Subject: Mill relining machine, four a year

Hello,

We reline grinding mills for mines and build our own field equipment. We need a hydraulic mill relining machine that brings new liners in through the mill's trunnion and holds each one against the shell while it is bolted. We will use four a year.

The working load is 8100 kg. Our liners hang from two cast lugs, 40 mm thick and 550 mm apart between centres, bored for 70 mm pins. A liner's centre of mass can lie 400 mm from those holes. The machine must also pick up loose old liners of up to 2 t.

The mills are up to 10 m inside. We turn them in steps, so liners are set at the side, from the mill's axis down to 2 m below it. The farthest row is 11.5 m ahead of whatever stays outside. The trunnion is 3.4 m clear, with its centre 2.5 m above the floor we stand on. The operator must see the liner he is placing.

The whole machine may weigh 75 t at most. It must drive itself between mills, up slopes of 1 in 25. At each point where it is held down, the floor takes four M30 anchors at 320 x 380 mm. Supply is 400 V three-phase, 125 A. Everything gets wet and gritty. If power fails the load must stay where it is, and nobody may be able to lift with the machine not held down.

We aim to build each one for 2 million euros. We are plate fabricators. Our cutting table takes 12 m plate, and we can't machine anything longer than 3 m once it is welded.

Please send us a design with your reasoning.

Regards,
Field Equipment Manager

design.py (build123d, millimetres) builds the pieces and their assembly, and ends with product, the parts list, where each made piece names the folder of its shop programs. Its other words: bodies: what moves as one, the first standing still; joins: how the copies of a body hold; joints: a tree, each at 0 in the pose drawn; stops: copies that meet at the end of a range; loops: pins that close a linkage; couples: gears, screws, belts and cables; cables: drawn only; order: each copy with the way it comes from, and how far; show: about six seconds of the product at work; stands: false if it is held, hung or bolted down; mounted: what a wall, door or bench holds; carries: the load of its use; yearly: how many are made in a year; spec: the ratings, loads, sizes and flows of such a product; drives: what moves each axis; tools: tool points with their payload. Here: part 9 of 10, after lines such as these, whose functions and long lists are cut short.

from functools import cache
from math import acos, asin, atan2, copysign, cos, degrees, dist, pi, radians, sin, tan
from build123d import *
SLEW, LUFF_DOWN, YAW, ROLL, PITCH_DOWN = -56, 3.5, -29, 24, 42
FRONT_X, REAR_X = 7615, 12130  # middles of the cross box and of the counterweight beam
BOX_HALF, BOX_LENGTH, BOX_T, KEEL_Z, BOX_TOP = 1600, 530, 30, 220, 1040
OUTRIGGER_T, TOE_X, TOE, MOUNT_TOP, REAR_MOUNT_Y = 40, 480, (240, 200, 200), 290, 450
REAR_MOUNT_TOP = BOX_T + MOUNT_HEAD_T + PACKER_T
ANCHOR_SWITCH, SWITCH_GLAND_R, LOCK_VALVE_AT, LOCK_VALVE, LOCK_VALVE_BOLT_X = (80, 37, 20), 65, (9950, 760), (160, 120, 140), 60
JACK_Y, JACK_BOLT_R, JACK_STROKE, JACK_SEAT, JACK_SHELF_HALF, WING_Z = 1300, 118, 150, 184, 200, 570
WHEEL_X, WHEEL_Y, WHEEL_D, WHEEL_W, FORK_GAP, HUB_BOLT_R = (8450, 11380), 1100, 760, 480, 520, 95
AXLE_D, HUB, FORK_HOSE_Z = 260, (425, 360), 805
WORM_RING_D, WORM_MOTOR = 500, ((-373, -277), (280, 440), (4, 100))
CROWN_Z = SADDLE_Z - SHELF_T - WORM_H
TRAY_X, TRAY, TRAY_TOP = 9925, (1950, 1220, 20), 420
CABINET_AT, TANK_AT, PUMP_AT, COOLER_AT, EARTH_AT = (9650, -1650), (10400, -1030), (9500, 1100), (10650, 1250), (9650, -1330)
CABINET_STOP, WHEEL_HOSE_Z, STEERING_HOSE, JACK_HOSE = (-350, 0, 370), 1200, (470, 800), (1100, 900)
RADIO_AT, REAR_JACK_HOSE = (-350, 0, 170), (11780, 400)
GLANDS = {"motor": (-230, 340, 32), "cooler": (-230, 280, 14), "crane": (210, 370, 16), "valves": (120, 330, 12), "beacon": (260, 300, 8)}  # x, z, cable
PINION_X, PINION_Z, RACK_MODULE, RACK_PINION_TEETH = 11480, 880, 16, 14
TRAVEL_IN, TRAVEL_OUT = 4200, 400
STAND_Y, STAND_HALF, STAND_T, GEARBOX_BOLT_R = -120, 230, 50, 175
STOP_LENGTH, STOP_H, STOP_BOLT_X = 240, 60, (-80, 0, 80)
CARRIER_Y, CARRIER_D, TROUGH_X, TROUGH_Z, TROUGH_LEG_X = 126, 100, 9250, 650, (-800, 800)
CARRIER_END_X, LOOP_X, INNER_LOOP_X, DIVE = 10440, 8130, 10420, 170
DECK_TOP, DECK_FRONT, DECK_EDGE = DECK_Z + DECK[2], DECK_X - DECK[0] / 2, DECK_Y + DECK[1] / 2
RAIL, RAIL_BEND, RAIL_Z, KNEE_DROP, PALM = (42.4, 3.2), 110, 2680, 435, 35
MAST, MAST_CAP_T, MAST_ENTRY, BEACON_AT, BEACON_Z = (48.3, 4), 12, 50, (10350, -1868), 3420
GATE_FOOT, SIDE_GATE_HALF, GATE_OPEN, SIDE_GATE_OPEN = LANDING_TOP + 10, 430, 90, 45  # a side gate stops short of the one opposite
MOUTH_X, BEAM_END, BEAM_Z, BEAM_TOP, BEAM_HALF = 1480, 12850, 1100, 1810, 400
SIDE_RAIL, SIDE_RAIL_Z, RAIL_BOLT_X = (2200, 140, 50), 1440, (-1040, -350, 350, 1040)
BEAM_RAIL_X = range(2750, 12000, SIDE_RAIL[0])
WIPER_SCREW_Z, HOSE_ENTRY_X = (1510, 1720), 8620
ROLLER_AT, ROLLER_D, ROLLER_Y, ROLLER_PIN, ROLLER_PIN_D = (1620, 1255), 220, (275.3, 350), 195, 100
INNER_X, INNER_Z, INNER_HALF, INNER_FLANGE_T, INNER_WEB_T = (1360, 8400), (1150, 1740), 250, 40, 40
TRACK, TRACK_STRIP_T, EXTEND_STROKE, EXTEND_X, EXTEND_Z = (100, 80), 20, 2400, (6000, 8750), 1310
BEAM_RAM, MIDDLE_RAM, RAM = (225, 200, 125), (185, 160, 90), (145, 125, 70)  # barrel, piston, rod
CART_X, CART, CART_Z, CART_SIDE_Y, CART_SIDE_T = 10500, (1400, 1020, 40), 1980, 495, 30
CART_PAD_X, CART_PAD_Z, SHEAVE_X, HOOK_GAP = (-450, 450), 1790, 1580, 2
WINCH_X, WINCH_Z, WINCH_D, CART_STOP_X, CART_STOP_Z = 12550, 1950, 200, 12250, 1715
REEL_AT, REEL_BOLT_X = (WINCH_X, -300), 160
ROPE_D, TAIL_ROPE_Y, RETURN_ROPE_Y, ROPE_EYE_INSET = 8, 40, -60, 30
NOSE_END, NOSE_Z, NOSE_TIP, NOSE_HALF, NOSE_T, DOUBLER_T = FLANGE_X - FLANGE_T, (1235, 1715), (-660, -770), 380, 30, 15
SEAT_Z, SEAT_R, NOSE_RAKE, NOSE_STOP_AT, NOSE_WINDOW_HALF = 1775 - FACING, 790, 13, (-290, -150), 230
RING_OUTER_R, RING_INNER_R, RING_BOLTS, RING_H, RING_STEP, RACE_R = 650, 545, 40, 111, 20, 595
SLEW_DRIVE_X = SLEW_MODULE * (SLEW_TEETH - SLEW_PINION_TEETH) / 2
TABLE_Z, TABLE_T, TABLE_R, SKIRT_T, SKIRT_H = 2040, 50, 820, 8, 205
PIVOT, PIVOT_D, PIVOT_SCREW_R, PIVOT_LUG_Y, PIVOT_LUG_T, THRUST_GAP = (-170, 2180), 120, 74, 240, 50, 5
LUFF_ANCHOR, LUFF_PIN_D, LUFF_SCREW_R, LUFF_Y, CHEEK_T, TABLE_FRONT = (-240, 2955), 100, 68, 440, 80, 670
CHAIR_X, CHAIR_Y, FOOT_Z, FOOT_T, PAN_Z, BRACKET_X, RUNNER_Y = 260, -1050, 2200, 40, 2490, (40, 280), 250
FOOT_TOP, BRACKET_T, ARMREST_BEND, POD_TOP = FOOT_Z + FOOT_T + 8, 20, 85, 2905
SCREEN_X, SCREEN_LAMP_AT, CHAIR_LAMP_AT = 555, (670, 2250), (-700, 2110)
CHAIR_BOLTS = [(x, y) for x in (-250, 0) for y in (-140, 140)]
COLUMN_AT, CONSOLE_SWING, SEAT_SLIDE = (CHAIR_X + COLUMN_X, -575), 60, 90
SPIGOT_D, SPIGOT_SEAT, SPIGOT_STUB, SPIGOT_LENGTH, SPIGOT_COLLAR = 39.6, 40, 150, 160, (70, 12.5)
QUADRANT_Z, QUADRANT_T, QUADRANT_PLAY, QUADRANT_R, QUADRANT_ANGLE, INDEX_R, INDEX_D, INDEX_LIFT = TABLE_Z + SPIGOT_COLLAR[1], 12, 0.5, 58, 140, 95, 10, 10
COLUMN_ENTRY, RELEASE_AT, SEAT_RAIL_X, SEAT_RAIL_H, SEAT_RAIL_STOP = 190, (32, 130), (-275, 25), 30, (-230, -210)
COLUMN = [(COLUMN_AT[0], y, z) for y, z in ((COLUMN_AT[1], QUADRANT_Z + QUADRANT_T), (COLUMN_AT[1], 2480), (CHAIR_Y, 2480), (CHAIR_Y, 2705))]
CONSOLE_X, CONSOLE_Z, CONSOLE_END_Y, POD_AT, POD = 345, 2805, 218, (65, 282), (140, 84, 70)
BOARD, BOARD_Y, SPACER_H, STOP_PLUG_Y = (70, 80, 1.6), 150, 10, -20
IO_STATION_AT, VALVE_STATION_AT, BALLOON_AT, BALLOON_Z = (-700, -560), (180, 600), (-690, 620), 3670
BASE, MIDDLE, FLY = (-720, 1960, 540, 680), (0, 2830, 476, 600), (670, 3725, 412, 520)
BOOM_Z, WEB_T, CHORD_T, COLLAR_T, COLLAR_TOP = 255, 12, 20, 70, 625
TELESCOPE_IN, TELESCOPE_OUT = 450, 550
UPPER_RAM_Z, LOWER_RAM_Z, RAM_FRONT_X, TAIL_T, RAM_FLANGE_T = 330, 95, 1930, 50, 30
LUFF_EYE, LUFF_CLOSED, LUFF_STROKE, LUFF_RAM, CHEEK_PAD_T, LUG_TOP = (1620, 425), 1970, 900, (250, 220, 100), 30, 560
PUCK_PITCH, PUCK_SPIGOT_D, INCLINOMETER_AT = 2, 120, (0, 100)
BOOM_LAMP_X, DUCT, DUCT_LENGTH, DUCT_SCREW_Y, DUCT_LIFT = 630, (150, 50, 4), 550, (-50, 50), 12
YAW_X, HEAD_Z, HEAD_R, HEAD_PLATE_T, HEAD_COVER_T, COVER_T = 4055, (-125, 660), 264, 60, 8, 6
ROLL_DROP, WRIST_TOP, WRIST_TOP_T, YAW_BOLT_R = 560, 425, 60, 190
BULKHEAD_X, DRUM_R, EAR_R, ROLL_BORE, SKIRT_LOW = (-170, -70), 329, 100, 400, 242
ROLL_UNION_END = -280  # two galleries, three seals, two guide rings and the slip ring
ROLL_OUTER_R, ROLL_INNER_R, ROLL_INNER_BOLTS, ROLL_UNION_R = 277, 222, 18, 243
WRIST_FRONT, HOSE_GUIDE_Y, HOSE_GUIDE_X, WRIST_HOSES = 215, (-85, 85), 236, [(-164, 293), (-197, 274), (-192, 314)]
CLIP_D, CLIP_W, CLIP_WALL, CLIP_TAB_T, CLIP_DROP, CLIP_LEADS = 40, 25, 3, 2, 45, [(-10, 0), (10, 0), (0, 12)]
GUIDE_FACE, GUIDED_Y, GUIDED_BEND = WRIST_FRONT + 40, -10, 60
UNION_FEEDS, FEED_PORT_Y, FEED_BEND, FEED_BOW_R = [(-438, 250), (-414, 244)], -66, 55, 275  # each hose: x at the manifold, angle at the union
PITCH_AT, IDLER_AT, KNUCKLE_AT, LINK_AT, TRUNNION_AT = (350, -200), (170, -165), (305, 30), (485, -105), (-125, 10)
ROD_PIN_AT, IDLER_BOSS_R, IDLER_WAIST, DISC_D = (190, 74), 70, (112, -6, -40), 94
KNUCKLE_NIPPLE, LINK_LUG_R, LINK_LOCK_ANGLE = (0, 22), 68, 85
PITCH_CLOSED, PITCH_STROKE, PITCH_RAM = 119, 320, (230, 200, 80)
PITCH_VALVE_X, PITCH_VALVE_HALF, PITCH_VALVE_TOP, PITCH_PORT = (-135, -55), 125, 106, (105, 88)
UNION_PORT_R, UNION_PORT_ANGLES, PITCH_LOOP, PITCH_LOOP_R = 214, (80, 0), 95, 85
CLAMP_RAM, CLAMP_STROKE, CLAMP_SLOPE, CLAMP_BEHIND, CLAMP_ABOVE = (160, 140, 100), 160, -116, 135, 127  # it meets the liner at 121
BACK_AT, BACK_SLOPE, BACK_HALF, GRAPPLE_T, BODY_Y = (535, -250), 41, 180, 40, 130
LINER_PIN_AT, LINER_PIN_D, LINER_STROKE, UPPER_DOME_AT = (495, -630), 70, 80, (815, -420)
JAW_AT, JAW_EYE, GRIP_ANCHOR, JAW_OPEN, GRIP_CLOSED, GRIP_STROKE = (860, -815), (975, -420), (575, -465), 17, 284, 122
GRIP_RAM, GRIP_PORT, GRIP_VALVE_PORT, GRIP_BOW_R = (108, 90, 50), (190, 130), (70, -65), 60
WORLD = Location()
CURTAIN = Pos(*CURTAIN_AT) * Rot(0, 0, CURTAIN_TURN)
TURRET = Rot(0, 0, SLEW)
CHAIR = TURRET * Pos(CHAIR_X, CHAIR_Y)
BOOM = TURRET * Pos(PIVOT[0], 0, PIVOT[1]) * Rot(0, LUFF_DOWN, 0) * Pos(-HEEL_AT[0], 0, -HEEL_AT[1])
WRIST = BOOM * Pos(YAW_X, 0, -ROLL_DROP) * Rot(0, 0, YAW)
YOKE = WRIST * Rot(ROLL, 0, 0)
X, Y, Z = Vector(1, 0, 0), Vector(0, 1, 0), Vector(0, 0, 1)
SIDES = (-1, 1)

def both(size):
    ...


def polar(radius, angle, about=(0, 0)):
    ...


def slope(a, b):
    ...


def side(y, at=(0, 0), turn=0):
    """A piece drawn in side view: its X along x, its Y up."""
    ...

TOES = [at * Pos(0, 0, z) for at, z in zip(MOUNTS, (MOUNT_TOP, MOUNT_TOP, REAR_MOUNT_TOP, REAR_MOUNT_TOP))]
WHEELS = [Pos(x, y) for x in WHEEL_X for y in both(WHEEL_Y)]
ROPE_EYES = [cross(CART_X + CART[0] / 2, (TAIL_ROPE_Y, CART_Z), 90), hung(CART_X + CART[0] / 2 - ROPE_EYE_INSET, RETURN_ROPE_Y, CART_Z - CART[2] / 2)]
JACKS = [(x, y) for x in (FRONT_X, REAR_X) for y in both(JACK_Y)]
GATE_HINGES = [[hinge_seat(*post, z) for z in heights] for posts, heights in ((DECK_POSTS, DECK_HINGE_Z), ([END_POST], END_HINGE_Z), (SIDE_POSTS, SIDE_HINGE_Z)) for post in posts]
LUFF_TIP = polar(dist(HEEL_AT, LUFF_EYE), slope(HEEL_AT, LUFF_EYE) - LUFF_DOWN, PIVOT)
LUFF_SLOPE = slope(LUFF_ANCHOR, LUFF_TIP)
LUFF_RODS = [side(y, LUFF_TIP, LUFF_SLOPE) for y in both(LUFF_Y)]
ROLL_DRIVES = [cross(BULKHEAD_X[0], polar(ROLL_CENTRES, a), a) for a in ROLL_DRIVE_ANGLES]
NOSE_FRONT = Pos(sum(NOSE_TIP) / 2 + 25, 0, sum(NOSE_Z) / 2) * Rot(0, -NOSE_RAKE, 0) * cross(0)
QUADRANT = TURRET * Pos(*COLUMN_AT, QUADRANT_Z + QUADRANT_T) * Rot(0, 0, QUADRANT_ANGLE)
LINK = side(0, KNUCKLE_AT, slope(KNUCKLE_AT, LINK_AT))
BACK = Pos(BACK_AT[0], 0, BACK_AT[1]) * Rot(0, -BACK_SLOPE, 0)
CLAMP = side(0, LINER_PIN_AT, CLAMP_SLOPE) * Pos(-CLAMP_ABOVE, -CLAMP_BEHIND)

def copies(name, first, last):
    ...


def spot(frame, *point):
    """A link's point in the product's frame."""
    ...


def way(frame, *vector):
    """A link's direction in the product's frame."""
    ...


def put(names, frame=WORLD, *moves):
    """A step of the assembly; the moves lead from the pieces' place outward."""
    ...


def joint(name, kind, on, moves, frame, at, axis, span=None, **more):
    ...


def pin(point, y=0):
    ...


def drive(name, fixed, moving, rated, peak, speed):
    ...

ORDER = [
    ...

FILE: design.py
    put(["@floor mount 3"], WORLD, (360, 0, 0)),
    put(["@floor mount 4"], WORLD, (360, 0, 0)),
    put(["Mount packer-1"], WORLD, (0, -360, 0)),
    put(["Mount packer-2"], WORLD, (0, 360, 0)),
    put(["Mount packer-3", "Mount packer-4"], WORLD, (360, 0, 0)),
    put(["Hold down bolt-1", "Hold down bolt-2"], WORLD, (0, 0, 290)),
    put(["Anchor switch-1", "Anchor switch-2"], WORLD, (0, 0, 60)),
    put(["Hold down bolt-3", "Hold down bolt-4"], WORLD, (0, 0, 310)),
    put(["Crane lock valve-1"], WORLD, (0, 1000, 0)),
    put(["Unit bolt-43", "Unit bolt-44"], WORLD, (0, 0, -70)),
    put(["Cabinet-1", "Supply inlet-1", "Cabinet door-1", "Motor starter-1", "Power supply-1", "Safety relay-1", "Controller-1"], WORLD, (0, -390, 0)),
    put(["Tank-1"], WORLD, (-485, 0, 0), (0, 0, 30)),
    put(["Pump set-1"], WORLD, (0, 770, 0)),
    put(["Oil cooler-1"], WORLD, (0, 650, 0)),
    put(copies("Unit bolt", 1, 16), WORLD, (0, 0, -70)),
    put(["Earth stud-1"], WORLD, (0, 0, 50)),
    put(["@beam drive"], WORLD, (0, 0, 850)),
    put(copies("Outrigger bolt", 57, 60), WORLD, (-90, 0, 0), (0, 0, 370)),
    put(["Roll bolt-33"], WORLD, (0, 0, 70), (300, 0, 0), (0, 0, 600)),
    put(["Roll bolt-34", "Roll bolt-36"], WORLD, (0, 0, 70), (0, 50, 0), (0, 0, 600)),
    put(["Roll bolt-35"], WORLD, (0, 0, 70), (100, 0, 0), (0, 0, 600)),
    put(copies("Guide shim", 1, 12), WORLD, (0, 0, 470)),
    put(copies("Guide pad", 1, 12), WORLD, (0, 0, 470)),
    put([*copies("Guide pad screw", 1, 4), *copies("Guide pad screw", 7, 10), *copies("Guide pad screw", 13, 16), *copies("Guide pad screw", 19, 22)], WORLD, (0, 0, 90)),
    put(["Guide pad screw-5", "Guide pad screw-6", "Guide pad screw-17", "Guide pad screw-18"], WORLD, (0, 85, 0), (0, 0, 450)),
    put(["Guide pad screw-11", "Guide pad screw-12", "Guide pad screw-23", "Guide pad screw-24"], WORLD, (0, -85, 0), (0, 0, 450)),
    put(copies("Grease nipple", 1, 6), WORLD, (-120, 0, 0)),
    put(copies("Grease nipple", 7, 12), WORLD, (120, 0, 0)),
    put(["@beam"], WORLD, (0, 0, 210)),
    put(["@guide cap 1"], WORLD, (910, 0, 0)),
    put(["@guide cap 2"], WORLD, (910, 0, 0)),
    put(["@guide cap 3"], WORLD, (790, 0, 0)),
    put(["@guide cap 4"], WORLD, (790, 0, 0)),
    put(copies("Guide bolt", 1, 24), WORLD, (0, 0, 140)),
    put(["@deck 1"], WORLD, (0, 0, 40)),
    put(["@deck 2"], WORLD, (0, 0, 40)),
    put(["Rail plug-1", "Rail plug-2", "Rail plug-5", "Rail plug-6"], WORLD, (75, 0, 0), (0, 0, 530)),
    put(["Rail plug-3", "Rail plug-4", "Rail plug-7", "Rail plug-8"], WORLD, (90, 0, 0)),
    put(["Rail plug-9", "Rail plug-10"], WORLD, (0, -90, 0)),
    put(["Rail plug-11", "Rail plug-12"], WORLD, (0, 75, 0), (0, 0, 530)),
    put(["Rail plug-13", "Rail plug-14"], WORLD, (0, -75, 0), (0, 0, 530)),
    put(["Rail plug-15", "Rail plug-16"], WORLD, (0, 90, 0)),
    put(copies("Unit bolt", 23, 38), WORLD, (0, 0, 60)),
    put(["Curtain strip-1"], WORLD, (0, -90, 0), (0, 0, 1060)),
    put(copies("Curtain strip", 2, 5), WORLD, (-30, 0, 0), (0, 0, 1060)),
    put(copies("Cover screw", 1, 10), CURTAIN, (0, 50, 0)),
    put(["Beacon-1"], WORLD, (0, 0, 50)),
    put(["@deck gate 1"], WORLD, (0, 120, 0)),
    put(["@deck gate 2"], WORLD, (0, -120, 0)),
    put(["@stair"], WORLD, (0, -30, 0)),
    put(["@nose"], WORLD, (-110, 0, 0)),
    put([*copies("Flange bolt", 1, 4), *copies("Flange bolt", 6, 9), *copies("Flange bolt", 11, 15)], WORLD, (-170, 0, 0)),
    put(["Flange bolt-5", "Flange bolt-10"], WORLD, (-150, 0, 0), (0, 0, 150)),
    put(["Union stator-1", "Union rotor-1"], WORLD, (0, 0, 360)),
    put(copies("Unit bolt", 39, 42), WORLD, (0, 0, 70)),
    put(["Yaw dowel-1", "Yaw dowel-2"], WORLD, (0, 0, 80)),
    put(["@turret"], TURRET, (0, 0, 30)),
    put(["Race bolt-13", "Race bolt-14", *copies("Race bolt", 17, 27), *copies("Race bolt", 34, 44), "Race bolt-47"], WORLD, (0, 0, -130)),
    put(["Race bolt-15"], WORLD, (0, 0, -110), (0, -50, 0), (0, 0, -600)),
    put(["Race bolt-16"], WORLD, (0, 0, -110), (0, -100, 0), (0, 0, -600)),
    put(["Race bolt-28"], WORLD, (0, 0, -110), (0, -300, 0), (0, 0, -600)),
    put(["Race bolt-29", "Race bolt-32"], WORLD, (0, 0, -110), (150, 0, 0), (0, 0, -600)),
    put(["Race bolt-30", "Race bolt-31"], WORLD, (0, 0, -110), (100, 0, 0), (0, 0, -600)),
    put(["Race bolt-33"], WORLD, (0, 0, -110), (0, 300, 0), (0, 0, -600)),
    put(["Race bolt-45"], WORLD, (0, 0, -110), (0, 100, 0), (0, 0, -600)),
    put(["Race bolt-46"], WORLD, (0, 0, -110), (0, 50, 0), (0, 0, -600)),
    put(["Grease nozzle-1", "Grease nozzle-2"], WORLD, (0, 0, -720)),
    put(copies("Grease nipple", 55, 58), WORLD, (0, 0, -50)),
    put(["Slew drive-1", "Slew pinion-1"], WORLD, (0, 0, -220)),
    put(["Slew drive-2", "Slew pinion-2"], WORLD, (0, 0, -220)),
    put(copies("Slipper screw", 71, 82), WORLD, (0, 0, -520)),
    put(["Torque arm-1"], TURRET, (0, 0, 30)),
    put(copies("Cap screw", 11, 14), TURRET, (0, 0, 60)),
    put(["Valve bank-1"], TURRET, (0, 120, 0)),
    put(["IO module-1"], TURRET, (0, -120, 0)),
    put(copies("Station bolt", 1, 4), TURRET, (0, -130, 0)),
    put(copies("Station bolt", 5, 8), TURRET, (0, 180, 0)),
    put(["@module hood"], TURRET, (0, -110, 0)),
    put(["@valve hood"], TURRET, (0, 110, 0)),
    put(copies("Cover screw", 11, 14), TURRET, (0, 0, 50)),
    put(["Luff cylinder-1", "Luff rod-1", "Luff clevis-1"], TURRET, (0, 0, 1000)),
    put(["Luff cylinder-2", "Luff rod-2", "Luff clevis-2"], TURRET, (0, 0, 1000)),
    put(["@boom"], BOOM, (0, 0, 115), (630, 0, 0)),
    put(["Pivot pin-1"], TURRET, (0, 290, 0), (0, 0, 1000)),
    put(["Pivot pin-2"], TURRET, (0, -290, 0), (0, 0, 1000)),
    put(copies("Pin screw", 1, 4), TURRET, (0, 40, 0), (0, 0, 220)),
    put(copies("Pin screw", 5, 8), TURRET, (0, -40, 0), (0, 0, 220)),
    put(["Clevis pin-1"], TURRET, (0, -210, 0)),
    put(["Clevis pin-2"], TURRET, (0, 210, 0)),
    put(copies("Pin screw", 9, 12), TURRET, (0, -70, 0)),
    put(copies("Pin screw", 13, 16), TURRET, (0, 70, 0)),
    put(["Rod guard-1"], TURRET, (0, -60, 0)),
    put(["Rod guard-2"], TURRET * LUFF_RODS[0], (-140, 0, 0)),
    put(copies("Cover screw", 45, 48), TURRET * LUFF_RODS[0], (0, 50, 0)),
    put(["Clevis pin-3"], TURRET, (0, -250, 0)),
    put(["Clevis pin-4"], TURRET, (0, 250, 0)),
    put(copies("Pin screw", 17, 20), TURRET, (0, -100, 0)),
    put(copies("Pin screw", 21, 24), TURRET, (0, 100, 0)),
    put(["Button nipple-3", "Button nipple-5", "Button nipple-7"], TURRET, (0, -50, 0)),
    put(["Button nipple-4", "Button nipple-6", "Button nipple-8"], TURRET, (0, 50, 0)),
    put(["@chair frame"], TURRET, (0, -650, 0)),
    put(["Station bolt-9", "Station bolt-10"], TURRET, (0, 0, 70), (0, -590, 0)),
    put(["Station bolt-11", "Station bolt-12"], TURRET, (0, 0, 90)),
    put(["Reflector-1"], TURRET, (0, -30, 0)),
    put(["Reflector-2"], TURRET, (30, 0, 0)),
    put(["Seat rail-1", "Seat suspension-1", "Seat cushion-1", "Seat back-1"], TURRET, (0, 0, 30)),
    put(["Cap screw-15", "Cap screw-17", "Cap screw-18"], TURRET, (0, 0, -35), (0, -400, 0)),
    put(["Cap screw-16"], TURRET, (0, 0, -35), (0, 120, 0)),
    put(["@console frame"], TURRET, (0, 0, 200)),
    put(["Quadrant screw-1"], TURRET, (0, 0, 70)),
    put(["Index plunger-1", "Index pin-1"], TURRET, (0, 0, 60)),
    put(copies("Board spacer", 1, 4), TURRET, (0, 0, 40)),
    put(["Console board-1"], TURRET, (0, 0, 30)),
    put(copies("Board screw", 1, 4), TURRET, (0, 0, 40)),
    put(["Console cover-1"], TURRET, (0, 0, 100)),
    put(["Tip screw-1", "Tip screw-2"], TURRET, (0, 0, 50)),
    put(["Stop button-1"], TURRET, (0, 0, 40)),
    put(["Display-1", "Keypad-1", "Release switch-1", "Index knob-1"], TURRET, (0, 0, 60)),
    put(["Joystick-1", "Joystick-2"], TURRET, (0, 0, 60)),
    put(["Balloon lamp-1"], TURRET, (0, 0, 50)),
    put(["Work lamp-1", "Lamp lens-1"], TURRET, (40, 0, 0)),
    put(["Work lamp-2", "Lamp lens-2"], TURRET, (40, 0, 0)),
    put(["Yaw actuator-1", "Yaw shaft-1"], BOOM, (40, 0, 0)),
    put(copies("Race bolt", 48, 59), BOOM, (560, 0, 0)),
    put(["@head cover"], BOOM, (100, 0, 0)),
    put(copies("Guard bolt", 27, 33), BOOM, (0, -60, 0)),
    put(copies("Guard bolt", 34, 40), BOOM, (0, 60, 0)),
    put(["Grommet-1"], BOOM, (0, -40, 0)),
    put(["Stop station-1"], BOOM, (0, -40, 0)),
    put(["Stop button-2"], BOOM, (0, -40, 0)),
    put(["Work lamp-3", "Lamp lens-3"], BOOM, (0, -40, 0)),
    put(["Work lamp-4", "Lamp lens-4"], BOOM, (0, 0, -40)),
    put(["Stop station-2"], NOSE_FRONT, (0, 0, -40)),
    put(["Stop button-3"], NOSE_FRONT, (0, 0, -40)),
    put(["Stop station-3"], WORLD, (-15, 0, 0), (0, -260, 0)),
    put(["Stop button-4"], WORLD, (-15, 0, 0), (0, -140, 0)),
    put(["Radio control-1"], WORLD, (-15, 0, 0), (0, -260, 0)),

    put(["@wrist unit"], WRIST, (0, 0, -60)),
    put(copies("Yaw bolt", 1, 12), WRIST, (0, 0, -130)),
    put(["Roll race-1", "Roll ring-1"], WRIST, (40, 0, 0)),
    put(copies("Roll race bolt", 1, 18), WRIST, (140, 0, 0)),
    put(["Roll drive-1", "Roll pinion-1"], WRIST, (-220, 0, 0)),
    put(["Roll drive-2", "Roll pinion-2"], WRIST, (-220, 0, 0)),
    put(copies("Roll drive bolt", 1, 24), WRIST, (-480, 0, 0)),
    put(["Roll union stator-1", "Roll union rotor-1"], WRIST, (0, 0, -620)),
    put(copies("Union screw", 1, 4), WRIST, (-470, 0, 0)),
    put(["Wrist manifold-1"], WRIST, (-320, 0, 0)),
    put(copies("Manifold screw", 1, 4), WRIST, (0, 0, -120)),
    put(["@yoke unit"], YOKE, (600, 0, 0)),
    put(copies("Roll bolt", 37, 62), YOKE, (110, 0, 0)),
    put(["Guide pad screw-45", "Guide pad screw-46"], YOKE, (-400, 0, 0)),
    put(["Roll drum-1"], WRIST, (0, 0, -450)),
    put(["Drum strap-1"], WRIST, (0, -60, 0)),
    put(["Drum strap-2"], WRIST, (0, 60, 0)),
    put(["Cap screw-19", "Cap screw-20"], WRIST, (0, -90, 0)),
    put(["Cap screw-21", "Cap screw-22"], WRIST, (0, 90, 0)),
    put(["@pinion guard 1"], WRIST, (140, 0, 0)),
    put(["@pinion guard 2"], WRIST, (140, 0, 0)),
    put(["Guard bolt-41", "Guard bolt-42"], WRIST, (0, 0, 30), (0, -180, 0)),
    put(["Guard bolt-43", "Guard bolt-44"], WRIST, (0, 0, 120)),
    put(["@motor guard"], WRIST, (-440, 0, 0)),
    put(["Guard bolt-45", "Guard bolt-47", "Guard bolt-48"], WRIST, (0, 0, 30), (0, -580, 0)),
    put(["Guard bolt-46"], WRIST, (0, 0, 60)),
    put(["Hose guide-1"], WRIST, (40, 0, 0)),
    put(["Hose clip-1"], WRIST, (100, 0, 0)),
    put(["Station bolt-17", "Station bolt-18"], WRIST, (140, 0, 0)),
    put(["@grapple"], YOKE, (180, 0, 0)),
    put(["Pitch shim-1", "Pitch shim-2"], YOKE, (-100, 0, -150)),
    put(["Pitch pin-2"], YOKE, (0, 390, 0)),
    put(["Star cap-1", "Star cap-2"], YOKE, (0, -40, 0)),
    put(["Star cap-3", "Star cap-4"], YOKE, (0, 40, 0)),
    put(copies("Cap screw", 33, 48), YOKE, (0, -60, 0)),
    put(copies("Cap screw", 49, 64), YOKE, (0, 60, 0)),
    put(["Grease nipple-49", "Grease nipple-50"], YOKE, (0, -50, 0)),
    put(["Grease nipple-51", "Grease nipple-52"], YOKE, (0, 50, 0)),
    put(["Link sleeve-1"], YOKE, (0, 0, 200)),
    put(["Link pin-1"], YOKE, (0, 290, 0)),
    put(["Eye pin screw-3", "Eye pin screw-4"], YOKE * side(0, turn=LINK_LOCK_ANGLE), (70, 0, 0)),
    put(["Grease nipple-53"], YOKE, (0, -50, 0)),
    put(["Grease nipple-54"], YOKE, (0, 50, 0)),
    put(["Link cover-1"], YOKE * LINK, (0, 40, 0)),
    put(copies("Cover screw", 65, 68), YOKE * LINK, (0, 50, 0)),
]

PAIR, FOUR = (1, 2), (1, 2, 3, 4)
TELESCOPE = (-TELESCOPE_IN, TELESCOPE_OUT)
CART_RUN = (BEAM_RAIL_X[0] - SIDE_RAIL[0] / 2 - CART_X + CART[0] / 2, CART_STOP_X - STOP_LENGTH / 2 - CART_X - CART[0] / 2)
LUFF_RUN = [LUFF_CLOSED + out - dist(LUFF_ANCHOR, LUFF_TIP) for out in (0, LUFF_STROKE)]
PITCH_RUN = [PITCH_CLOSED + out - dist(TRUNNION_AT, ROD_PIN_AT) for out in (0, PITCH_STROKE)]
GRIP_RUN = [GRIP_CLOSED + out - dist(GRIP_ANCHOR, JAW_EYE) for out in (0, GRIP_STROKE)]
GATES = {"deck gate 1": 90, "deck gate 2": 90, "end gate": 90, "side gate 1": SIDE_GATE_OPEN, "side gate 2": SIDE_GATE_OPEN}
GATES_SHUT = [*[(f"Gate loop-{k}", f"Gate strike-{k}") for k in PAIR], ("Guard hoop-1", "Gate strike-3"), *[(f"Side gate hoop-{k}", f"Side gate strike-{k}") for k in PAIR]]
GATES_OPEN = [(f"{hinge} leaf-{k}", f"{hinge}-{k}") for hinge, uppers in (("Gate hinge", (2, 4, 6)), ("Side gate hinge", (2, 4))) for k in uppers]

JOINTS = [
    joint("beam travel", "slide", "chassis", "beam", WORLD, (FRONT_X, 0, BEAM_Z), -X, (-TRAVEL_IN, TRAVEL_OUT)),
    joint("beam extend", "slide", "beam", "inner beam", WORLD, (MOUTH_X, 0, EXTEND_Z), -X, (0, EXTEND_STROKE)),
    joint("slew", "hinge", "inner beam", "turret", WORLD, (0, 0, SEAT_Z + RING_H / 2), Z),
    joint("luff", "hinge", "turret", "boom", TURRET, pin(PIVOT), -Y, (LUFF_DOWN - 25, LUFF_DOWN + 45)),
    joint("telescope 1", "slide", "boom", "middle", BOOM, (BASE[1], 0, BOOM_Z), X, TELESCOPE),
    joint("telescope 2", "slide", "middle", "fly", BOOM, (MIDDLE[1], 0, BOOM_Z), X, TELESCOPE),
    joint("yaw", "hinge", "fly", "wrist", BOOM, (YAW_X, 0, 0), Z, (-90 - YAW, 90 - YAW)),
    joint("roll", "hinge", "wrist", "yoke", WRIST, (-30, 0, 0), X),
    joint("pitch", "hinge", "yoke", "grapple", YOKE, pin(PITCH_AT), -Y, (PITCH_DOWN - 100, PITCH_DOWN + 30)),
    joint("grip", "hinge", "grapple", "grip arm", YOKE, pin(JAW_AT), -Y, (0, JAW_OPEN)),
    *[joint(f"liner pin {k}", "slide", "grapple", f"liner pin {k}", YOKE, pin(LINER_PIN_AT, s * BODY_Y), Y * s, (0, LINER_STROKE)) for k, s in zip(PAIR, SIDES)],
    joint("liner clamp", "slide", "grapple", "liner clamp", YOKE * CLAMP, (CLAMP_STROKE, 0, 0), X, (0, CLAMP_STROKE)),
    *[joint(f"luff barrel {k}", "hinge", "turret", f"luff barrel {k}", TURRET, pin(LUFF_ANCHOR, y), -Y) for k, y in zip(PAIR, both(LUFF_Y))],
    *[joint(f"luff rod {k}", "slide", f"luff barrel {k}", f"luff rod {k}", TURRET * at, (-1000, 0, 0), X, LUFF_RUN) for k, at in zip(PAIR, LUFF_RODS)],
    joint("idler", "hinge", "yoke", "idler", YOKE, pin(IDLER_AT), -Y),
    joint("link", "hinge", "idler", "link", YOKE, pin(KNUCKLE_AT), -Y),
    joint("pitch barrel", "hinge", "yoke", "pitch barrel", YOKE, pin(TRUNNION_AT), -Y),
    joint("pitch rod", "slide", "pitch barrel", "pitch rod", YOKE * side(0, TRUNNION_AT, slope(TRUNNION_AT, ROD_PIN_AT)), (0, 0, 0), X, PITCH_RUN),
    joint("grip barrel", "hinge", "grapple", "grip barrel", YOKE, pin(GRIP_ANCHOR), -Y),
    joint("grip rod", "slide", "grip barrel", "grip rod", YOKE * side(0, GRIP_ANCHOR, slope(GRIP_ANCHOR, JAW_EYE)), (215, 0, 0), X, GRIP_RUN),
    joint("beam pinion", "hinge", "chassis", "beam pinion", WORLD, (PINION_X, STAND_Y, PINION_Z), -Y),
    *[joint(f"slew pinion {k}", "hinge", "inner beam", f"slew pinion {k}", WORLD, (x, 0, NOSE_Z[1]), Z) for k, x in zip(PAIR, both(SLEW_DRIVE_X))],
    *[joint(f"roll pinion {k}", "hinge", "wrist", f"roll pinion {k}", WRIST * at, (0, 0, 0), Z) for k, at in zip(PAIR, ROLL_DRIVES)],
    *[joint(f"roller {k}", "hinge", "beam", f"roller {k}", WORLD, pin(ROLLER_AT, y), -Y) for k, y in zip(PAIR, both(sum(ROLLER_Y) / 2))],
    joint("cart", "slide", "beam", "cart", WORLD, (CART_X, 0, BEAM_TOP), X, CART_RUN),
    joint("turntable", "hinge", "cart", "cradle", WORLD, (CART_X, 0, CART_Z + 70), Z),
    joint("winch drum", "hinge", "beam", "winch drum", WORLD, (WINCH_X, 140, WINCH_Z), Y),
    *[joint(f"jack {k}", "slide", "chassis", f"jack {k}", WORLD, (*at, KEEL_Z), -Z, (0, JACK_STROKE)) for k, at in zip(FOUR, JACKS)],
    *[joint(f"steering {k}", "hinge", "chassis", f"steering {k}", at, (0, 0, CROWN_Z + 50), Z, (-90, 90)) for k, at in zip(FOUR, WHEELS)],
    *[joint(f"wheel {k}", "hinge", f"steering {k}", f"wheel {k}", at, (0, 0, WHEEL_D / 2), Y) for k, at in zip(FOUR, WHEELS)],
    joint("console swing", "hinge", "turret", "console", QUADRANT, (0, 0, SPIGOT_LENGTH / 2), Z, (0, CONSOLE_SWING), after={"index pin": INDEX_LIFT}, holds_by=["Index pin-1", "Turret table-1"]),
    joint("index pin", "slide", "console", "index pin", QUADRANT, (INDEX_R, 0, 0), Z, (0, INDEX_LIFT)),
    joint("seat slide", "slide", "turret", "seat", CHAIR, (0, CHAIR_BOLTS[-1][1], PAN_Z + SEAT_RAIL_H), X, (-SEAT_SLIDE, 0), holds_by=["Seat rail-1", "Seat suspension-1"]),
    *[joint(name, "hinge", "chassis", name, hinges[0], (0, 0, 0), -Z, (0, swing), holds_by="hand") for (name, swing), hinges in zip(GATES.items(), GATE_HINGES)],
]

# Ratings are at 207 bar, peaks at the holding valves' 250 bar; the pump's second stage gives the pitch cylinder's
# rod side 250. That cylinder's holding valves open at 280 on the rod side and 235 on the piston side: 740 kN either way.
# "Asks": the most that weight and working load need anywhere in the range, with a friction of 0.1 on bronze and 0.15 on nylon, both greased.
# The working load is rated at the liner pins. Where a clamped liner's centre lies further out, the load limiter stops the wrist at its ratings.
DRIVES = [
    drive("beam travel", "Beam gearbox-1", "Beam pinion-1", 310000, 375000, 105),  # 125 cc x 100, 85%, on 112 mm; asks 190 kN with the boom in line, 285 at a friction of 0.15
    # Rod side of 200/125. Asks 75 kN with the boom in line; with the load right out to the side 216, or 375 at a friction of 0.15 with seals and back pressure.
    drive("beam extend", "Beam cylinder-1", "Beam cylinder rod-1", 396000, 478000, 63),
    drive("slew", "Slew drive-1", "Slew pinion-1", 55000, 66000, 12),  # 2 x 28 cc x 375, 80%
    drive("luff", "Luff cylinder-1", "Luff rod-1", 960000, 1160000, 2),  # rod sides of 2 x 220/100, boom level, asks 800 kNm; 855 against 720 right down, 690 against 585 right up
    drive("telescope 1", "Middle cylinder rod-1", "Middle cylinder-1", 284000, 343000, 95),  # rod side of 160/90; asks 160 kN, 260 on dry pads
    drive("telescope 2", "Fly cylinder-1", "Fly cylinder rod-1", 250000, 305000, 100),
    drive("yaw", "Yaw actuator-1", "Yaw shaft-1", 65000, 78000, 12),  # asks 53 kNm
    drive("roll", "Roll drive-1", "Roll pinion-1", 75000, 91000, 9),  # 2 x 40 cc x 362, 80%; asks 59 kNm
    drive("pitch", "Pitch cylinder-1", "Pitch rod-1", 100000, 112000, 8),  # rod side of 200/80 as drawn, 51 kNm at the least; asks 42 kNm
    drive("grip", "Grip cylinder-1", "Grip rod-1", 50000, 60000, 8),  # 90 bore on 380 mm
    *[drive(f"liner pin {k}", f"Lock cylinder-{k}", f"Lock rod-{k}", 21000, 25000, 40) for k in PAIR],
    drive("liner clamp", "Clamp cylinder-1", "Clamp ram-1", 318000, 384000, 30),
    drive("cart", "Winch-1", "Winch drum-1", 10000, 12000, 500),
    drive("turntable", "Worm drive housing-5", "Worm drive ring-5", 28000, 33000, 8),
    *[drive(f"jack {k}", f"Jack barrel-{k}", f"Jack rod-{k}", 365000, 440000, 20) for k in FOUR],
    *[drive(f"steering {k}", f"Worm drive housing-{k}", f"Worm drive ring-{k}", 28000, 33000, 8) for k in FOUR],
    *[drive(f"wheel {k}", f"Wheel motor-{k}", f"Wheel-{k}", 6200, 7500, 50) for k in FOUR],  # 2100 cc, 90%: the four pull 65 kN on 70 L/min; a slope of 5% asks 61
]

# The beam runs in while the cart brings a liner; the crane swings over the cart, pins and clamps it, swings out, sets the liner against the shell and comes back.
SHOWN = ("beam travel", "beam extend", "slew", "luff", "telescope 1", "telescope 2", "yaw", "roll", "pitch", "grip", "liner pin 1", "liner pin 2", "liner clamp", "cart")
REACH, PICK_UP, CLAMPED = (TRAVEL_OUT, 1300), -6400, 121
POSES = [
    (*REACH, 0, 30, 0, 0, -YAW, -ROLL, 10, JAW_OPEN, 0, 0, 0, PICK_UP, 1.2),
    (*REACH, -SLEW, 20, 0, 0, -YAW, -ROLL, 10, JAW_OPEN, 0, 0, 0, PICK_UP, 1.1),
    (*REACH, -SLEW, 20, 0, 0, -YAW, -ROLL, 10, 0, LINER_STROKE, LINER_STROKE, 0, PICK_UP, 0.4),
    (*REACH, -SLEW, 20, 0, 0, -YAW, -ROLL, 10, 0, LINER_STROKE, LINER_STROKE, CLAMPED, PICK_UP, 0.4),
    (*REACH, -40, 28, TELESCOPE_OUT, TELESCOPE_OUT, 60, 66, 50, 0, LINER_STROKE, LINER_STROKE, CLAMPED, PICK_UP, 1.8),
    (0, 0, 0, 0, 0, 0, 0, 0, 0, 0, 0, 0, 0, 0, 1.5),
]


def on(body, frame, *corners):
    """Corners of a cable's way on one body; a fourth number is the bend radius there."""
    return [(body, (frame * Pos(*c[:3])).position, c[3:]) for c in corners]


def lead(d, finish, *legs):
    """A hose or cable through corners, bent at four diameters."""
    corners = [corner for leg in legs for corner in leg]
    runs = [b[1] - a[1] for a, b in zip(corners, corners[1:])]
    through = [(*corners[0][:2], runs[0])]
    for (body, at, bend), into, out in zip(corners[1:], runs, runs[1:]):
        setback = min((*bend, 4 * d)[0] * tan(radians(into.get_angle(out) / 2)), (at - through[-1][1]).length - 2, out.length - 4)
        through += [(body, at - into.normalized() * setback, into), (body, at + out.normalized() * setback, out)]
    through.append((*corners[-1][:2], runs[-1]))
    return {"d": d, "finish": finish, "through": [[body, spot(WORLD, *at), way(WORLD, *heading.normalized())] for body, at, heading in through]}


def from_cabinet(gland, finish, y, *legs):
    x, z, d = GLANDS[gland]
    return lead(d, finish, on("chassis", CABINET, (x, 150, z), (x, y - CABINET_AT[1], z)), *legs)


def under_beam(y, drop):
    """The rolling loop from the trough to the beam."""
    return on("chassis", WORLD, (CARRIER_END_X, y, 684 + drop), (LOOP_X + drop, y, 684 + drop, 185 - drop)) + on("beam", WORLD, (LOOP_X + drop, y, 1060 - drop, 185 - drop))


def into_beam(y, drop):
    """On through the beam's floor."""
    return under_beam(y, drop) + on("beam", WORLD, (HOSE_ENTRY_X + drop, y, 1060 - drop), (HOSE_ENTRY_X + 100 + drop, y, 1260 - drop))


def behind_inner_beam(y, drop):
    """The rolling loop from the beam's floor to the inner beam."""
    return on("beam", WORLD, (INNER_LOOP_X + drop, y, 1210 - drop, 170 + drop)) + on("inner beam", WORLD, (INNER_LOOP_X + drop, y, 1560 + drop, 170 + drop))


def to_union(y, drop, z):
    """Through both beams and the nose."""
    return (into_beam(y, drop) + on("beam", WORLD, (HOSE_ENTRY_X + 350, y, 1210 - drop)) + behind_inner_beam(y, drop)
            + on("inner beam", WORLD, (1100, y, 1560 + drop), (700, 240, z), (0, 240, z), (0, 90, z)))


def under_trough(x, z, dive=DIVE):
    """Across the chassis toward -y, below the carrier's way."""
    return on("chassis", WORLD, (x, 530, z), (x, 320, z - dive), (x, 0, z - dive), (x, -210, z))


def from_chassis_valves(x, z, y):
    return on("chassis", WORLD, (x, 995, z)) + (under_trough(x, z) if y < 0 else []) + on("chassis", WORLD, (x, y, z))


def to_carrier(x, z, y):
    """From the chassis valves round to the carrier's fixed end."""
    return from_chassis_valves(x, z, y + 190) + on("chassis", WORLD, (x + 440, y + 190, z, 90), (x + 440, y, z, 90))


def from_bank(x):
    """Down from a valve section, and out through the station's wall."""
    return on("turret", TURRET, (x, 715, 2290), (x, 715, 2104), (x, 535, 2104))


def through_cheek(z, y):
    """Back along the turret's cheek, and in through its window."""
    return on("turret", TURRET, (-400, 535, z), (-400, y, z))


def from_module(plug):
    """Down from a plug of the IO module, and out through the station's wall."""
    x, out = IO_STATION_AT[0] + 140 - 40 * plug, IO_STATION_AT[0] - 40 - 22 * plug
    return on("turret", TURRET, (x, -600, 2280), (x, -600, 2245), (out, -600, 2190), (out, -600, 2105), (out, -510, 2105))


def behind_cheek(y):
    return on("turret", TURRET, (-740, -370, 2105), (-480, y, 2200))


def in_column(aside):
    """In at the column's side, above its spigot, and up into the console."""
    x, y, foot = COLUMN[0]
    return on("console", TURRET * Pos(aside, 0), (x, y + 70, foot + COLUMN_ENTRY), (x, y, foot + COLUMN_ENTRY), (*COLUMN[1], RAIL_BEND), (*COLUMN[2], RAIL_BEND), (*COLUMN[3][:2], CONSOLE_Z + 30))


def up_column(aside):
    """From the IO module, with a slack bight for the console's swing."""
    return from_module(3) + on("turret", TURRET * Pos(aside, 0), (-600, -492, 2055), (470, -492, 2055), (540, -484, 2046), (COLUMN_AT[0] + 30, -484, 2046)) + in_column(aside)


def to_head(y):
    """Past the luff axis, up the boom's tail, and folded twice inside for the telescope's stroke."""
    return (on("boom", BOOM, (-960, y, 30), (-860, y, 450), (-600, y, 450))
            + on("fly", BOOM, *[(x, y, z, 88) for x, z in ((3100, 450), (3100, 270), (2150, 270), (2150, 90))], (3350, y, 90), (3550, y, 425), (3835, y, 425)))


def to_wrist(k, port):
    """Round the yaw actuator, down through the hose guide, aside through the clip, and back through the bulkhead to the manifold."""
    (ahead, above), z, (hole_y, hole_z) = CLIP_LEADS[k], 560 + 26 * k, WRIST_HOSES[k]
    x, y, level = HOSE_GUIDE_X + ahead, GUIDED_Y - above, WRIST_TOP - WRIST_TOP_T / 2 - CLIP_DROP + above
    return (on("fly", BOOM, (3835, 150, z), (3980, 205, z), (4130, 190, z))
            + on("wrist", WRIST, (x, y, ROLL_DROP + z), (x, y, level, GUIDED_BEND - above), (x, hole_y, level, GUIDED_BEND - 2 * above),
                 (BULKHEAD_X[1] + 20, hole_y, hole_z), (-200, hole_y, hole_z), (port, -190, 280), (port, -80, 280)))


def to_roll_union(x, angle):
    """From the manifold's underside to the roll union's back, in a bow round the circle that the pitch cylinder's tail sweeps."""
    port = polar(ROLL_UNION_R, angle)
    return on("wrist", WRIST, (x, FEED_PORT_Y, 250), (x, FEED_PORT_Y, 212, FEED_BEND), (x - 50, *polar(FEED_BOW_R, 155), 150), (x - 60, *polar(FEED_BOW_R, 195), 150),
              (x, *polar(FEED_BOW_R, angle - 22), 150), (ROLL_UNION_END - 70, *port), (ROLL_UNION_END, *port))


def to_pitch_valve(s, angle):
    """From the roll union's back, in a half loop that rolls with the barrel's swing."""
    face, outlet, port = ROLL_UNION_END - 5, polar(UNION_PORT_R, angle), (s * PITCH_PORT[0], PITCH_PORT[1])
    return (on("yoke", YOKE, (face, *outlet), (face - PITCH_LOOP, *outlet, PITCH_LOOP_R))
            + on("pitch barrel", PITCH_BARREL, (PITCH_VALVE_X[0] - PITCH_LOOP, *port, PITCH_LOOP_R), (PITCH_VALVE_X[0], *port)))


def to_grip_cylinder():
    """From the manifold's corner, in an open bow to the barrel's shoulder."""
    along, angle = GRIP_PORT
    return (on("grapple", YOKE * BACK, (*GRIP_VALVE_PORT, -100), (*GRIP_VALVE_PORT, -190, GRIP_BOW_R))
            + on("grip barrel", GRIP_BARREL, (along, *polar(GRIP_RAM[0] / 2 + GRIP_BOW_R, angle), GRIP_BOW_R), (along, *polar(GRIP_RAM[0] / 2, angle))))


def to_grapple(y):
    """From the roll union under the pitch pins, and through the grapple's back."""
    return (on("yoke", YOKE, (-190, y, -200), (-190, y, -158), (84, y, -158), (84, y, -285), (330, y, -330)) + on("grapple", YOKE * BACK, (-120, y, 50), (-120, y, -85)))


HOSE, YELLOW, ROPE, CARRIER = "black rubber", "yellow plastic", "steel", "black plastic"
CABINET, LUFF_BARRELS = Pos(*CABINET_AT, TRAY_TOP), [TURRET * side(y, LUFF_ANCHOR, LUFF_SLOPE) for y in both(LUFF_Y)]
PITCH_BARREL, GRIP_BARREL = (YOKE * Pos(*pin(at)) * Rot(0, -slope(at, eye), 0) for at, eye in ((TRUNNION_AT, ROD_PIN_AT), (GRIP_ANCHOR, JAW_EYE)))
BOARD_FACE = CHAIR * Pos(CONSOLE_X, BOARD_Y, CONSOLE_Z + SPACER_H + BOARD[2])
LOCK_VALVE_MID = Pos(*LOCK_VALVE_AT, TRAY_TOP + LOCK_VALVE[2] / 2)

# Supply rails
#   400 V 3-phase, 125 A, from the site at the supply inlet: through the fused starter to the pump motor (45 kW, 81 A, 4 x 25 mm2)
#     and the oil cooler (1.5 kW, 4 x 2.5 mm2). The fourth core earths each motor, and a strap of 35 mm2 the chassis, on a stud of its own.
#   24 V, 40 A, from the power supply: controller, safety relay, chassis valves and beacon; and by the crane cable (2 x 10 mm2, CAN and
#     stop loop) over the slip ring to the IO module, which feeds valve bank (9 A), wrist manifold (6 A), console and lamps.
#   5 V, 0.1 A, from the console board: the two joysticks, whose six channels and two triggers go to the IO module in the console cable
#     (14 x 0.25 mm2). Four of its cores are the stop loop, which the board passes to the stop button's own plug.
#   Oil, 207 bar, 120 L/min, from the pump; while the pitch cylinder pulls, the controller switches it to 250 bar and allows 90 L/min.
#     Its pressure lifts each drive's spring brake. A twin hose to a drive is drawn as one line
# Drivers
#   Chassis valves, from the controller: beam gearbox, beam cylinder, winch, cart turntable, jacks, steering and wheel motors.
#   Slew valve on the union: both slew drives. Valve bank: luff cylinders, telescope cylinders, yaw actuator.
#   Wrist manifold: roll drives. Over the roll union and its slip ring: the pitch cylinder's valve, and the grapple manifold for grip, liner pins and clamp.
#   The four stop buttons (cabinet, nose, console, head) lie in series on the safety relay, which drops the starter and the dump valve.
# Anchor circuit
#   Both channels of both anchor switches lie on the safety relay. Its anchor output feeds the coils of the crane lock valve and of the
#   two beam valves: unless both rear bolts are tight in their mounts, no oil reaches slew, luff, telescope, wrist, grip or either beam.
#   Jacks, steering and wheels work only with the switches open, both beams and the telescope in, the boom slewed back to within
#   45 degrees of the beam, and the grapple empty.
#   A bolt that slackens in any other pose sounds the horn.
# Controls
#   The keypad starts and resets, and gives the joysticks' six channels to the beams, the crane or the wrist; nothing moves without a trigger.
#   One cable from the IO module serves the keypad, and loops on to display and release switch; the radio control's receiver is wired to the controller.
# Sensors, from which the controller works out reach and load, slows each axis before its end, and keeps the wrist off the beam
#   To the chassis valves' inputs: the beam gearbox's encoder and the beam cylinder's length sensor. On cores of their own in the
#   valves' cable, to the safety relay: the two anchor switches and the crane lock valve's position switch.
#   To the IO module: the union's slew encoder, the boom's inclinometer, the yaw encoder, and by the wrist's CAN cable the telescope lengths.
#   To the wrist manifold: the roll drives' encoders. Over the slip ring: the pitch cylinder's length. To the grapple manifold: the liner pins' end switches
#   and the clamp's pressure switch. The clamp shuts only after both pins are home, and the pins draw only after it has opened.
#   Roll and pitch keep the grapple off the wrist housing and the head: it rolls endlessly while pitched 10 degrees down or less,
#     and further down stays within 85 degrees of upright.
CABLES = [
    lead(30, HOSE, on("chassis", CABINET, (350, -40, 130), (-150, -40, 130))),
    *[lead(5, YELLOW, on("chassis", CABINET, (a, 125, z), (b, 125, z))) for a, b, z in ((-150, -110, 350), (10, 60, 350), (-150, -90, 160), (-45, 60, 205))],
    lead(5, YELLOW, on("chassis", CABINET, (CABINET_STOP[0] + 6, *CABINET_STOP[1:]), (-310, *CABINET_STOP[1:]))),
    lead(5, YELLOW, on("chassis", CABINET, (RADIO_AT[0] + 8, *RADIO_AT[1:]), (-320, *RADIO_AT[1:]), (-320, 0, 70), (180, 92, 70), (180, 92, 210))),
    lead(10, "#7cb518 plastic", on("chassis", WORLD, (CABINET_AT[0], CABINET_AT[1] + 140, TRAY_TOP + 15), (EARTH_AT[0], EARTH_AT[1] - 12, TRAY_TOP + 15))),
    from_cabinet("motor", HOSE, -400, under_trough(9420, 760)[::-1], on("chassis", WORLD, (9420, 650, 760), (9560, 850, 915), (9560, 990, 915))),
    from_cabinet("cooler", HOSE, -450, on("chassis", WORLD, (10520, -450, 730), (10520, 1165, 730))),
    from_cabinet("valves", YELLOW, -350, on("chassis", WORLD, (9990, -350, 750)), under_trough(9990, 750)[::-1], on("chassis", WORLD, (10130, 800, 900), (10130, 1050, 900), (10130, 1050, 790))),
    from_cabinet("crane", YELLOW, -250, on("chassis", WORLD, (9950, -10, 719), (10490, -10, 719), (10490, 112, 719, 48)), to_union(112, 35, 1490)),
    from_cabinet("beacon", YELLOW, -1400, on("chassis", WORLD, (9910, -1400, 1400), (9910, -2000, 1400), (9910, -2000, 1920), (BEACON_AT[0], -1780, 1920), (BEACON_AT[0], -1780, DECK_TOP + MAST_CAP_T + MAST_ENTRY),
                                             (*BEACON_AT, DECK_TOP + MAST_CAP_T + MAST_ENTRY), (*BEACON_AT, BEACON_Z - MAST_CAP_T))),
    # Suction, and return through the cooler
    lead(60, HOSE, from_chassis_valves(10290, 745, -620)),
    lead(36, HOSE, on("chassis", WORLD, (10350, 1120, 610), (10580, 1120, 610))),
    lead(36, HOSE, on("chassis", WORLD, (10730, 980, 830), (10730, 860, 830), (10560, 690, 830), (10560, -620, 830))),
    # Pressure through the lock valve to the crane, and its return
    lead(28, HOSE, from_chassis_valves(10120, 690, LOCK_VALVE_AT[1]), on("chassis", LOCK_VALVE_MID, (-40, 0, 200), (-40, 0, LOCK_VALVE[2] / 2))),
    lead(28, HOSE, on("chassis", LOCK_VALVE_MID, (LOCK_VALVE[0] / 2, 0, 0), (450, 0, 0), (660, 0, 220)), on("chassis", WORLD, (10610, 142, 684)), to_union(142, 0, 1640)),
    lead(28, HOSE, to_carrier(10155, 684, 110), to_union(110, 0, 1590)),
    # Drives of the chassis and the beam
    *[lead(d, finish, to_carrier(x, 684 + drop, y), into_beam(y, drop), on("beam", WORLD, (HOSE_ENTRY_X + 350, 240, z - 70), (HOSE_ENTRY_X + 350, 330, z), (EXTEND_X[1] - 130, 330, z), (EXTEND_X[1] - 130, BEAM_RAM[0] / 2, z)))
      for d, finish, x, y, drop, z in ((20, HOSE, 10190, 140, 35, EXTEND_Z), (6, YELLOW, 10205, CARRIER_Y, 50, EXTEND_Z + 16))],
    *[lead(16, HOSE, to_carrier(x, 750, y), into_beam(y, 65), on("beam", WORLD, (9800, y - 120, 1450), (BEAM_END + 80, y - 120, 1450), (BEAM_END + 80, *end[1:]), end))
      for x, y, end in ((10120, 140, (WINCH_X + 70, 250, WINCH_Z)), (10150, 112, (WINCH_X + 140, REEL_AT[1], BEAM_TOP + 170)))],
    lead(14, HOSE, on("beam", WORLD, (WINCH_X, REEL_AT[1], BEAM_TOP + 317)), on("cart", WORLD, (CART_X + 700, REEL_AT[1], 2050), (CART_X + 450, 380, 2050), (CART_X + WORM_MOTOR[0][1], 380, 2050))),
    lead(20, HOSE, from_chassis_valves(10225, 770, -330), on("chassis", WORLD, (11100, -475, 680), (PINION_X - 65, -475, 680))),
    lead(6, YELLOW, from_chassis_valves(10225, 750, -330), on("chassis", WORLD, (11100, -475, 600), (PINION_X - 65, -475, 600))),
    *[lead(6, YELLOW, from_chassis_valves(10205, 700 + 5 * s, 370), on("chassis", WORLD, (11750, 370, 700 + 5 * s), (11800, 60 + 5 * s, 966), (12450, 60 + 5 * s, 966)),
           on("chassis", at, (-280, 0, 950 - REAR_MOUNT_TOP)), on("chassis", at * Pos(0, 0, TOE[2] + ANCHOR_SWITCH[2] / 2), (-160, 0, 150), (-160, 0, 0), (-SWITCH_GLAND_R, 0, 0))) for s, at in zip(SIDES, TOES[2:])],
    lead(6, YELLOW, from_chassis_valves(10095, 600, 940), on("chassis", LOCK_VALVE_MID, (0, 180, 0), (0, LOCK_VALVE[1] / 2 + 70, 0))),
    *[lead(14, HOSE, from_chassis_valves(10215 + 8 * s, 670, 400 * s), on("chassis", Pos(0, 0, REAR_JACK_HOSE[1]), (10900, 400 * s, 0), (REAR_JACK_HOSE[0], 400 * s, 0), (REAR_JACK_HOSE[0], 720 * s, 0),
                                                                             (11890, 1000 * s, 0), (11890, JACK_Y * s, 0), (REAR_X - 90, JACK_Y * s, 0))) for s in SIDES],
    *[lead(14, HOSE, from_chassis_valves(10225 + 10 * s, 700, 480 * s), on("chassis", WORLD, (7990, 480 * s, 790), (7990, JACK_HOSE[0] * s, JACK_HOSE[1] - 100), (7940, JACK_HOSE[0] * s, JACK_HOSE[1]),
                                                                             (FRONT_X, JACK_HOSE[0] * s, JACK_HOSE[1]), (FRONT_X, JACK_Y * s, 700), (FRONT_X, JACK_Y * s, 490))) for s in SIDES],
    *[lead(14, HOSE, from_chassis_valves(10190 + 10 * s, 765, 450 * s), on("chassis", Pos(x - STEERING_HOSE[0], 0), (0, 450 * s, STEERING_HOSE[1]), (0, 700 * s, STEERING_HOSE[1]),
                                                                             (0, WHEEL_Y * s - 360, 980), (STEERING_HOSE[0] + WORM_MOTOR[0][0], WHEEL_Y * s - 360, 980))) for x in WHEEL_X for s in SIDES],
    *[lead(16, HOSE, from_chassis_valves(10240, 725 + 12 * s, 515 * s), on("chassis", Pos(x, 0), (0, 515 * s, 900), (0, 515 * s, WHEEL_HOSE_Z), (0, WHEEL_Y * s, WHEEL_HOSE_Z)),
           on(f"steering {k}", Pos(x, WHEEL_Y * s), (0, 0, FORK_HOSE_Z), (0, -360 * s, FORK_HOSE_Z), (0, -360 * s, WHEEL_D / 2), (0, -FORK_GAP / 2 * s, WHEEL_D / 2)))
      for k, (x, s) in zip(FOUR, [(x, s) for x in WHEEL_X for s in SIDES])],
    # Enclosed hose carriers round the rolling loops of both beams and the boom; they are drawn round
    lead(CARRIER_D, CARRIER, under_beam(CARRIER_Y, 28), on("beam", WORLD, (HOSE_ENTRY_X - 80, CARRIER_Y, 1032))),
    lead(CARRIER_D, CARRIER, on("beam", WORLD, (HOSE_ENTRY_X + 400, CARRIER_Y, 1198)), behind_inner_beam(CARRIER_Y, 12), on("inner beam", WORLD, (INNER_X[1], CARRIER_Y, 1572))),
    *[lead(d, CARRIER, on("boom", BOOM, (100, y, 450)), to_head(y)[3:8]) for d, y in ((56, 124), (50, -102))],

    # The cart's tail rope leaves the drum's top and the return rope its underside, so that one winds in as the other pays out. The return rope
    # runs round the sheave and back under the cart to its tail. Their thimbles, shackles and the rigging screw that tensions them are left out
    lead(ROPE_D, ROPE, on("winch drum", WORLD, (WINCH_X, TAIL_ROPE_Y, WINCH_Z + (WINCH_D + ROPE_D) / 2)), on("cart", ROPE_EYES[0], (0, 0, 72))),
    lead(ROPE_D, ROPE, on("winch drum", WORLD, (WINCH_X, -RETURN_ROPE_Y, WINCH_Z - (WINCH_D + ROPE_D) / 2)),
         on("beam", WORLD, *[(SHEAVE_X - 60, y, BEAM_TOP + 20, 58) for y in both(RETURN_ROPE_Y)]), on("cart", ROPE_EYES[1], (-32, 0, 40))),
    # Nose
    *[lead(20, HOSE, on("inner beam", WORLD, (90 * s, 0, 1520), ((SLEW_DRIVE_X - 115) * s, 0, 1520))) for s in SIDES],
    lead(6, YELLOW, on("inner beam", WORLD, (0, -90, 1480), (0, NOSE_STOP_AT[0], 1480)), on("inner beam", NOSE_FRONT, (*NOSE_STOP_AT, 100), (*NOSE_STOP_AT, -2))),
    # Turret
    *[lead(28, HOSE, from_bank(x)[:2], on("turret", TURRET, (x, 500, 2104), (back, 500, 2140), (back, y, 2140), (-50, y, 2140), (-50, y, TABLE_Z))) for x, back, y in ((390, -470, -20), (355, -435, 20))],
    *[lead(20, HOSE, from_bank(x), on("turret", TURRET, (-830, 535, 2104), (-830, y, 2400), (-500, y, 3130)), on(f"luff barrel {k}", at, (200, 150, 0), (740, 150, 0)))
      for k, x, y, at in zip(PAIR, (230, 255), both(LUFF_Y), LUFF_BARRELS)],
    *[lead(20, HOSE, from_bank(280 + 22 * k), through_cheek(2170 + 24 * k, y), to_head(y), to_wrist(k, port)) for k, y, port in ((0, 112, -338), (1, 136, -362))],
    lead(20, HOSE, from_bank(324), through_cheek(2220, -112), to_head(-112), on("fly", BOOM, (YAW_X - 172, -112, 425))),
    lead(20, HOSE, from_bank(208), through_cheek(2245, -160), to_head(-160)[:3], on("middle", BOOM, (1000, -160, 450), (1000, -160, 240), (220, -160, UPPER_RAM_Z), (220, -MIDDLE_RAM[0] / 2, UPPER_RAM_Z))),
    lead(20, HOSE, on("middle", BOOM, (260, 0, UPPER_RAM_Z - MIDDLE_RAM[0] / 2), (260, 0, LOWER_RAM_Z + RAM[0] / 2))),
    lead(12, YELLOW, from_module(0), on("turret", TURRET, (-720, -48, 2100), (-35, -48, 2100), (-35, -48, TABLE_Z))),
    lead(10, YELLOW, from_module(1), behind_cheek(88), to_head(88), to_wrist(2, -515)),
    lead(8, YELLOW, from_module(2), on("turret", TURRET, (-784, 500, 2060), (185, 500, 2090), (185, 690, 2090), (185, 690, 2290))),
    lead(8, YELLOW, up_column(0), on("console", BOARD_FACE, (0, -85, 5), (0, -36, 5))),
    lead(8, YELLOW, from_module(4), on("turret", TURRET, (-828, BALLOON_AT[1], TABLE_Z + MAST_ENTRY), (*BALLOON_AT, TABLE_Z + MAST_ENTRY), (*BALLOON_AT, BALLOON_Z - MAST_CAP_T))),
    lead(6, YELLOW, from_module(5), on("turret", TURRET, (-600, -520, 2055), (-200, -520, 2055), (-200, -580, 2060), (120, -580, 2060), (170, *CHAIR_LAMP_AT), (BRACKET_X[1] + 2, *CHAIR_LAMP_AT))),
    lead(6, YELLOW, from_module(6), on("turret", TURRET, (-872, 490, 2050), (440, 490, 2050), (420, 570, 2180, 50), (500, 540, 2050, 60), (620, 560, 2120), (SCREEN_X + 9, 600, SCREEN_LAMP_AT[1]), (SCREEN_X + 9, SCREEN_LAMP_AT[0] - 12, SCREEN_LAMP_AT[1]))),
    lead(6, YELLOW, from_module(7), behind_cheek(-190), on("boom", BOOM, (-760, -190, -95), (300, 0, -95), (BOOM_LAMP_X - 12, 0, -95))),
    lead(6, YELLOW, from_module(7), behind_cheek(-20), on("boom", BOOM, (-900, *INCLINOMETER_AT), (BASE[0] - 30, *INCLINOMETER_AT))),
    *[lead(6, HOSE, on("console", BOARD_FACE, (-31, 15 * s, 5), (-55, 15 * s, 5), (-50, 43 * s, 23)), on("console", CHAIR, (CONSOLE_X - 30, 205 * s, CONSOLE_Z + 40), (CONSOLE_X - 30, POD_AT[1] * s, CONSOLE_Z + 40),
                                                                                        (POD_AT[0] + 100, POD_AT[1] * s, POD_TOP + 8), (POD_AT[0] + 62, POD_AT[1] * s, POD_TOP + 8))) for s in SIDES],
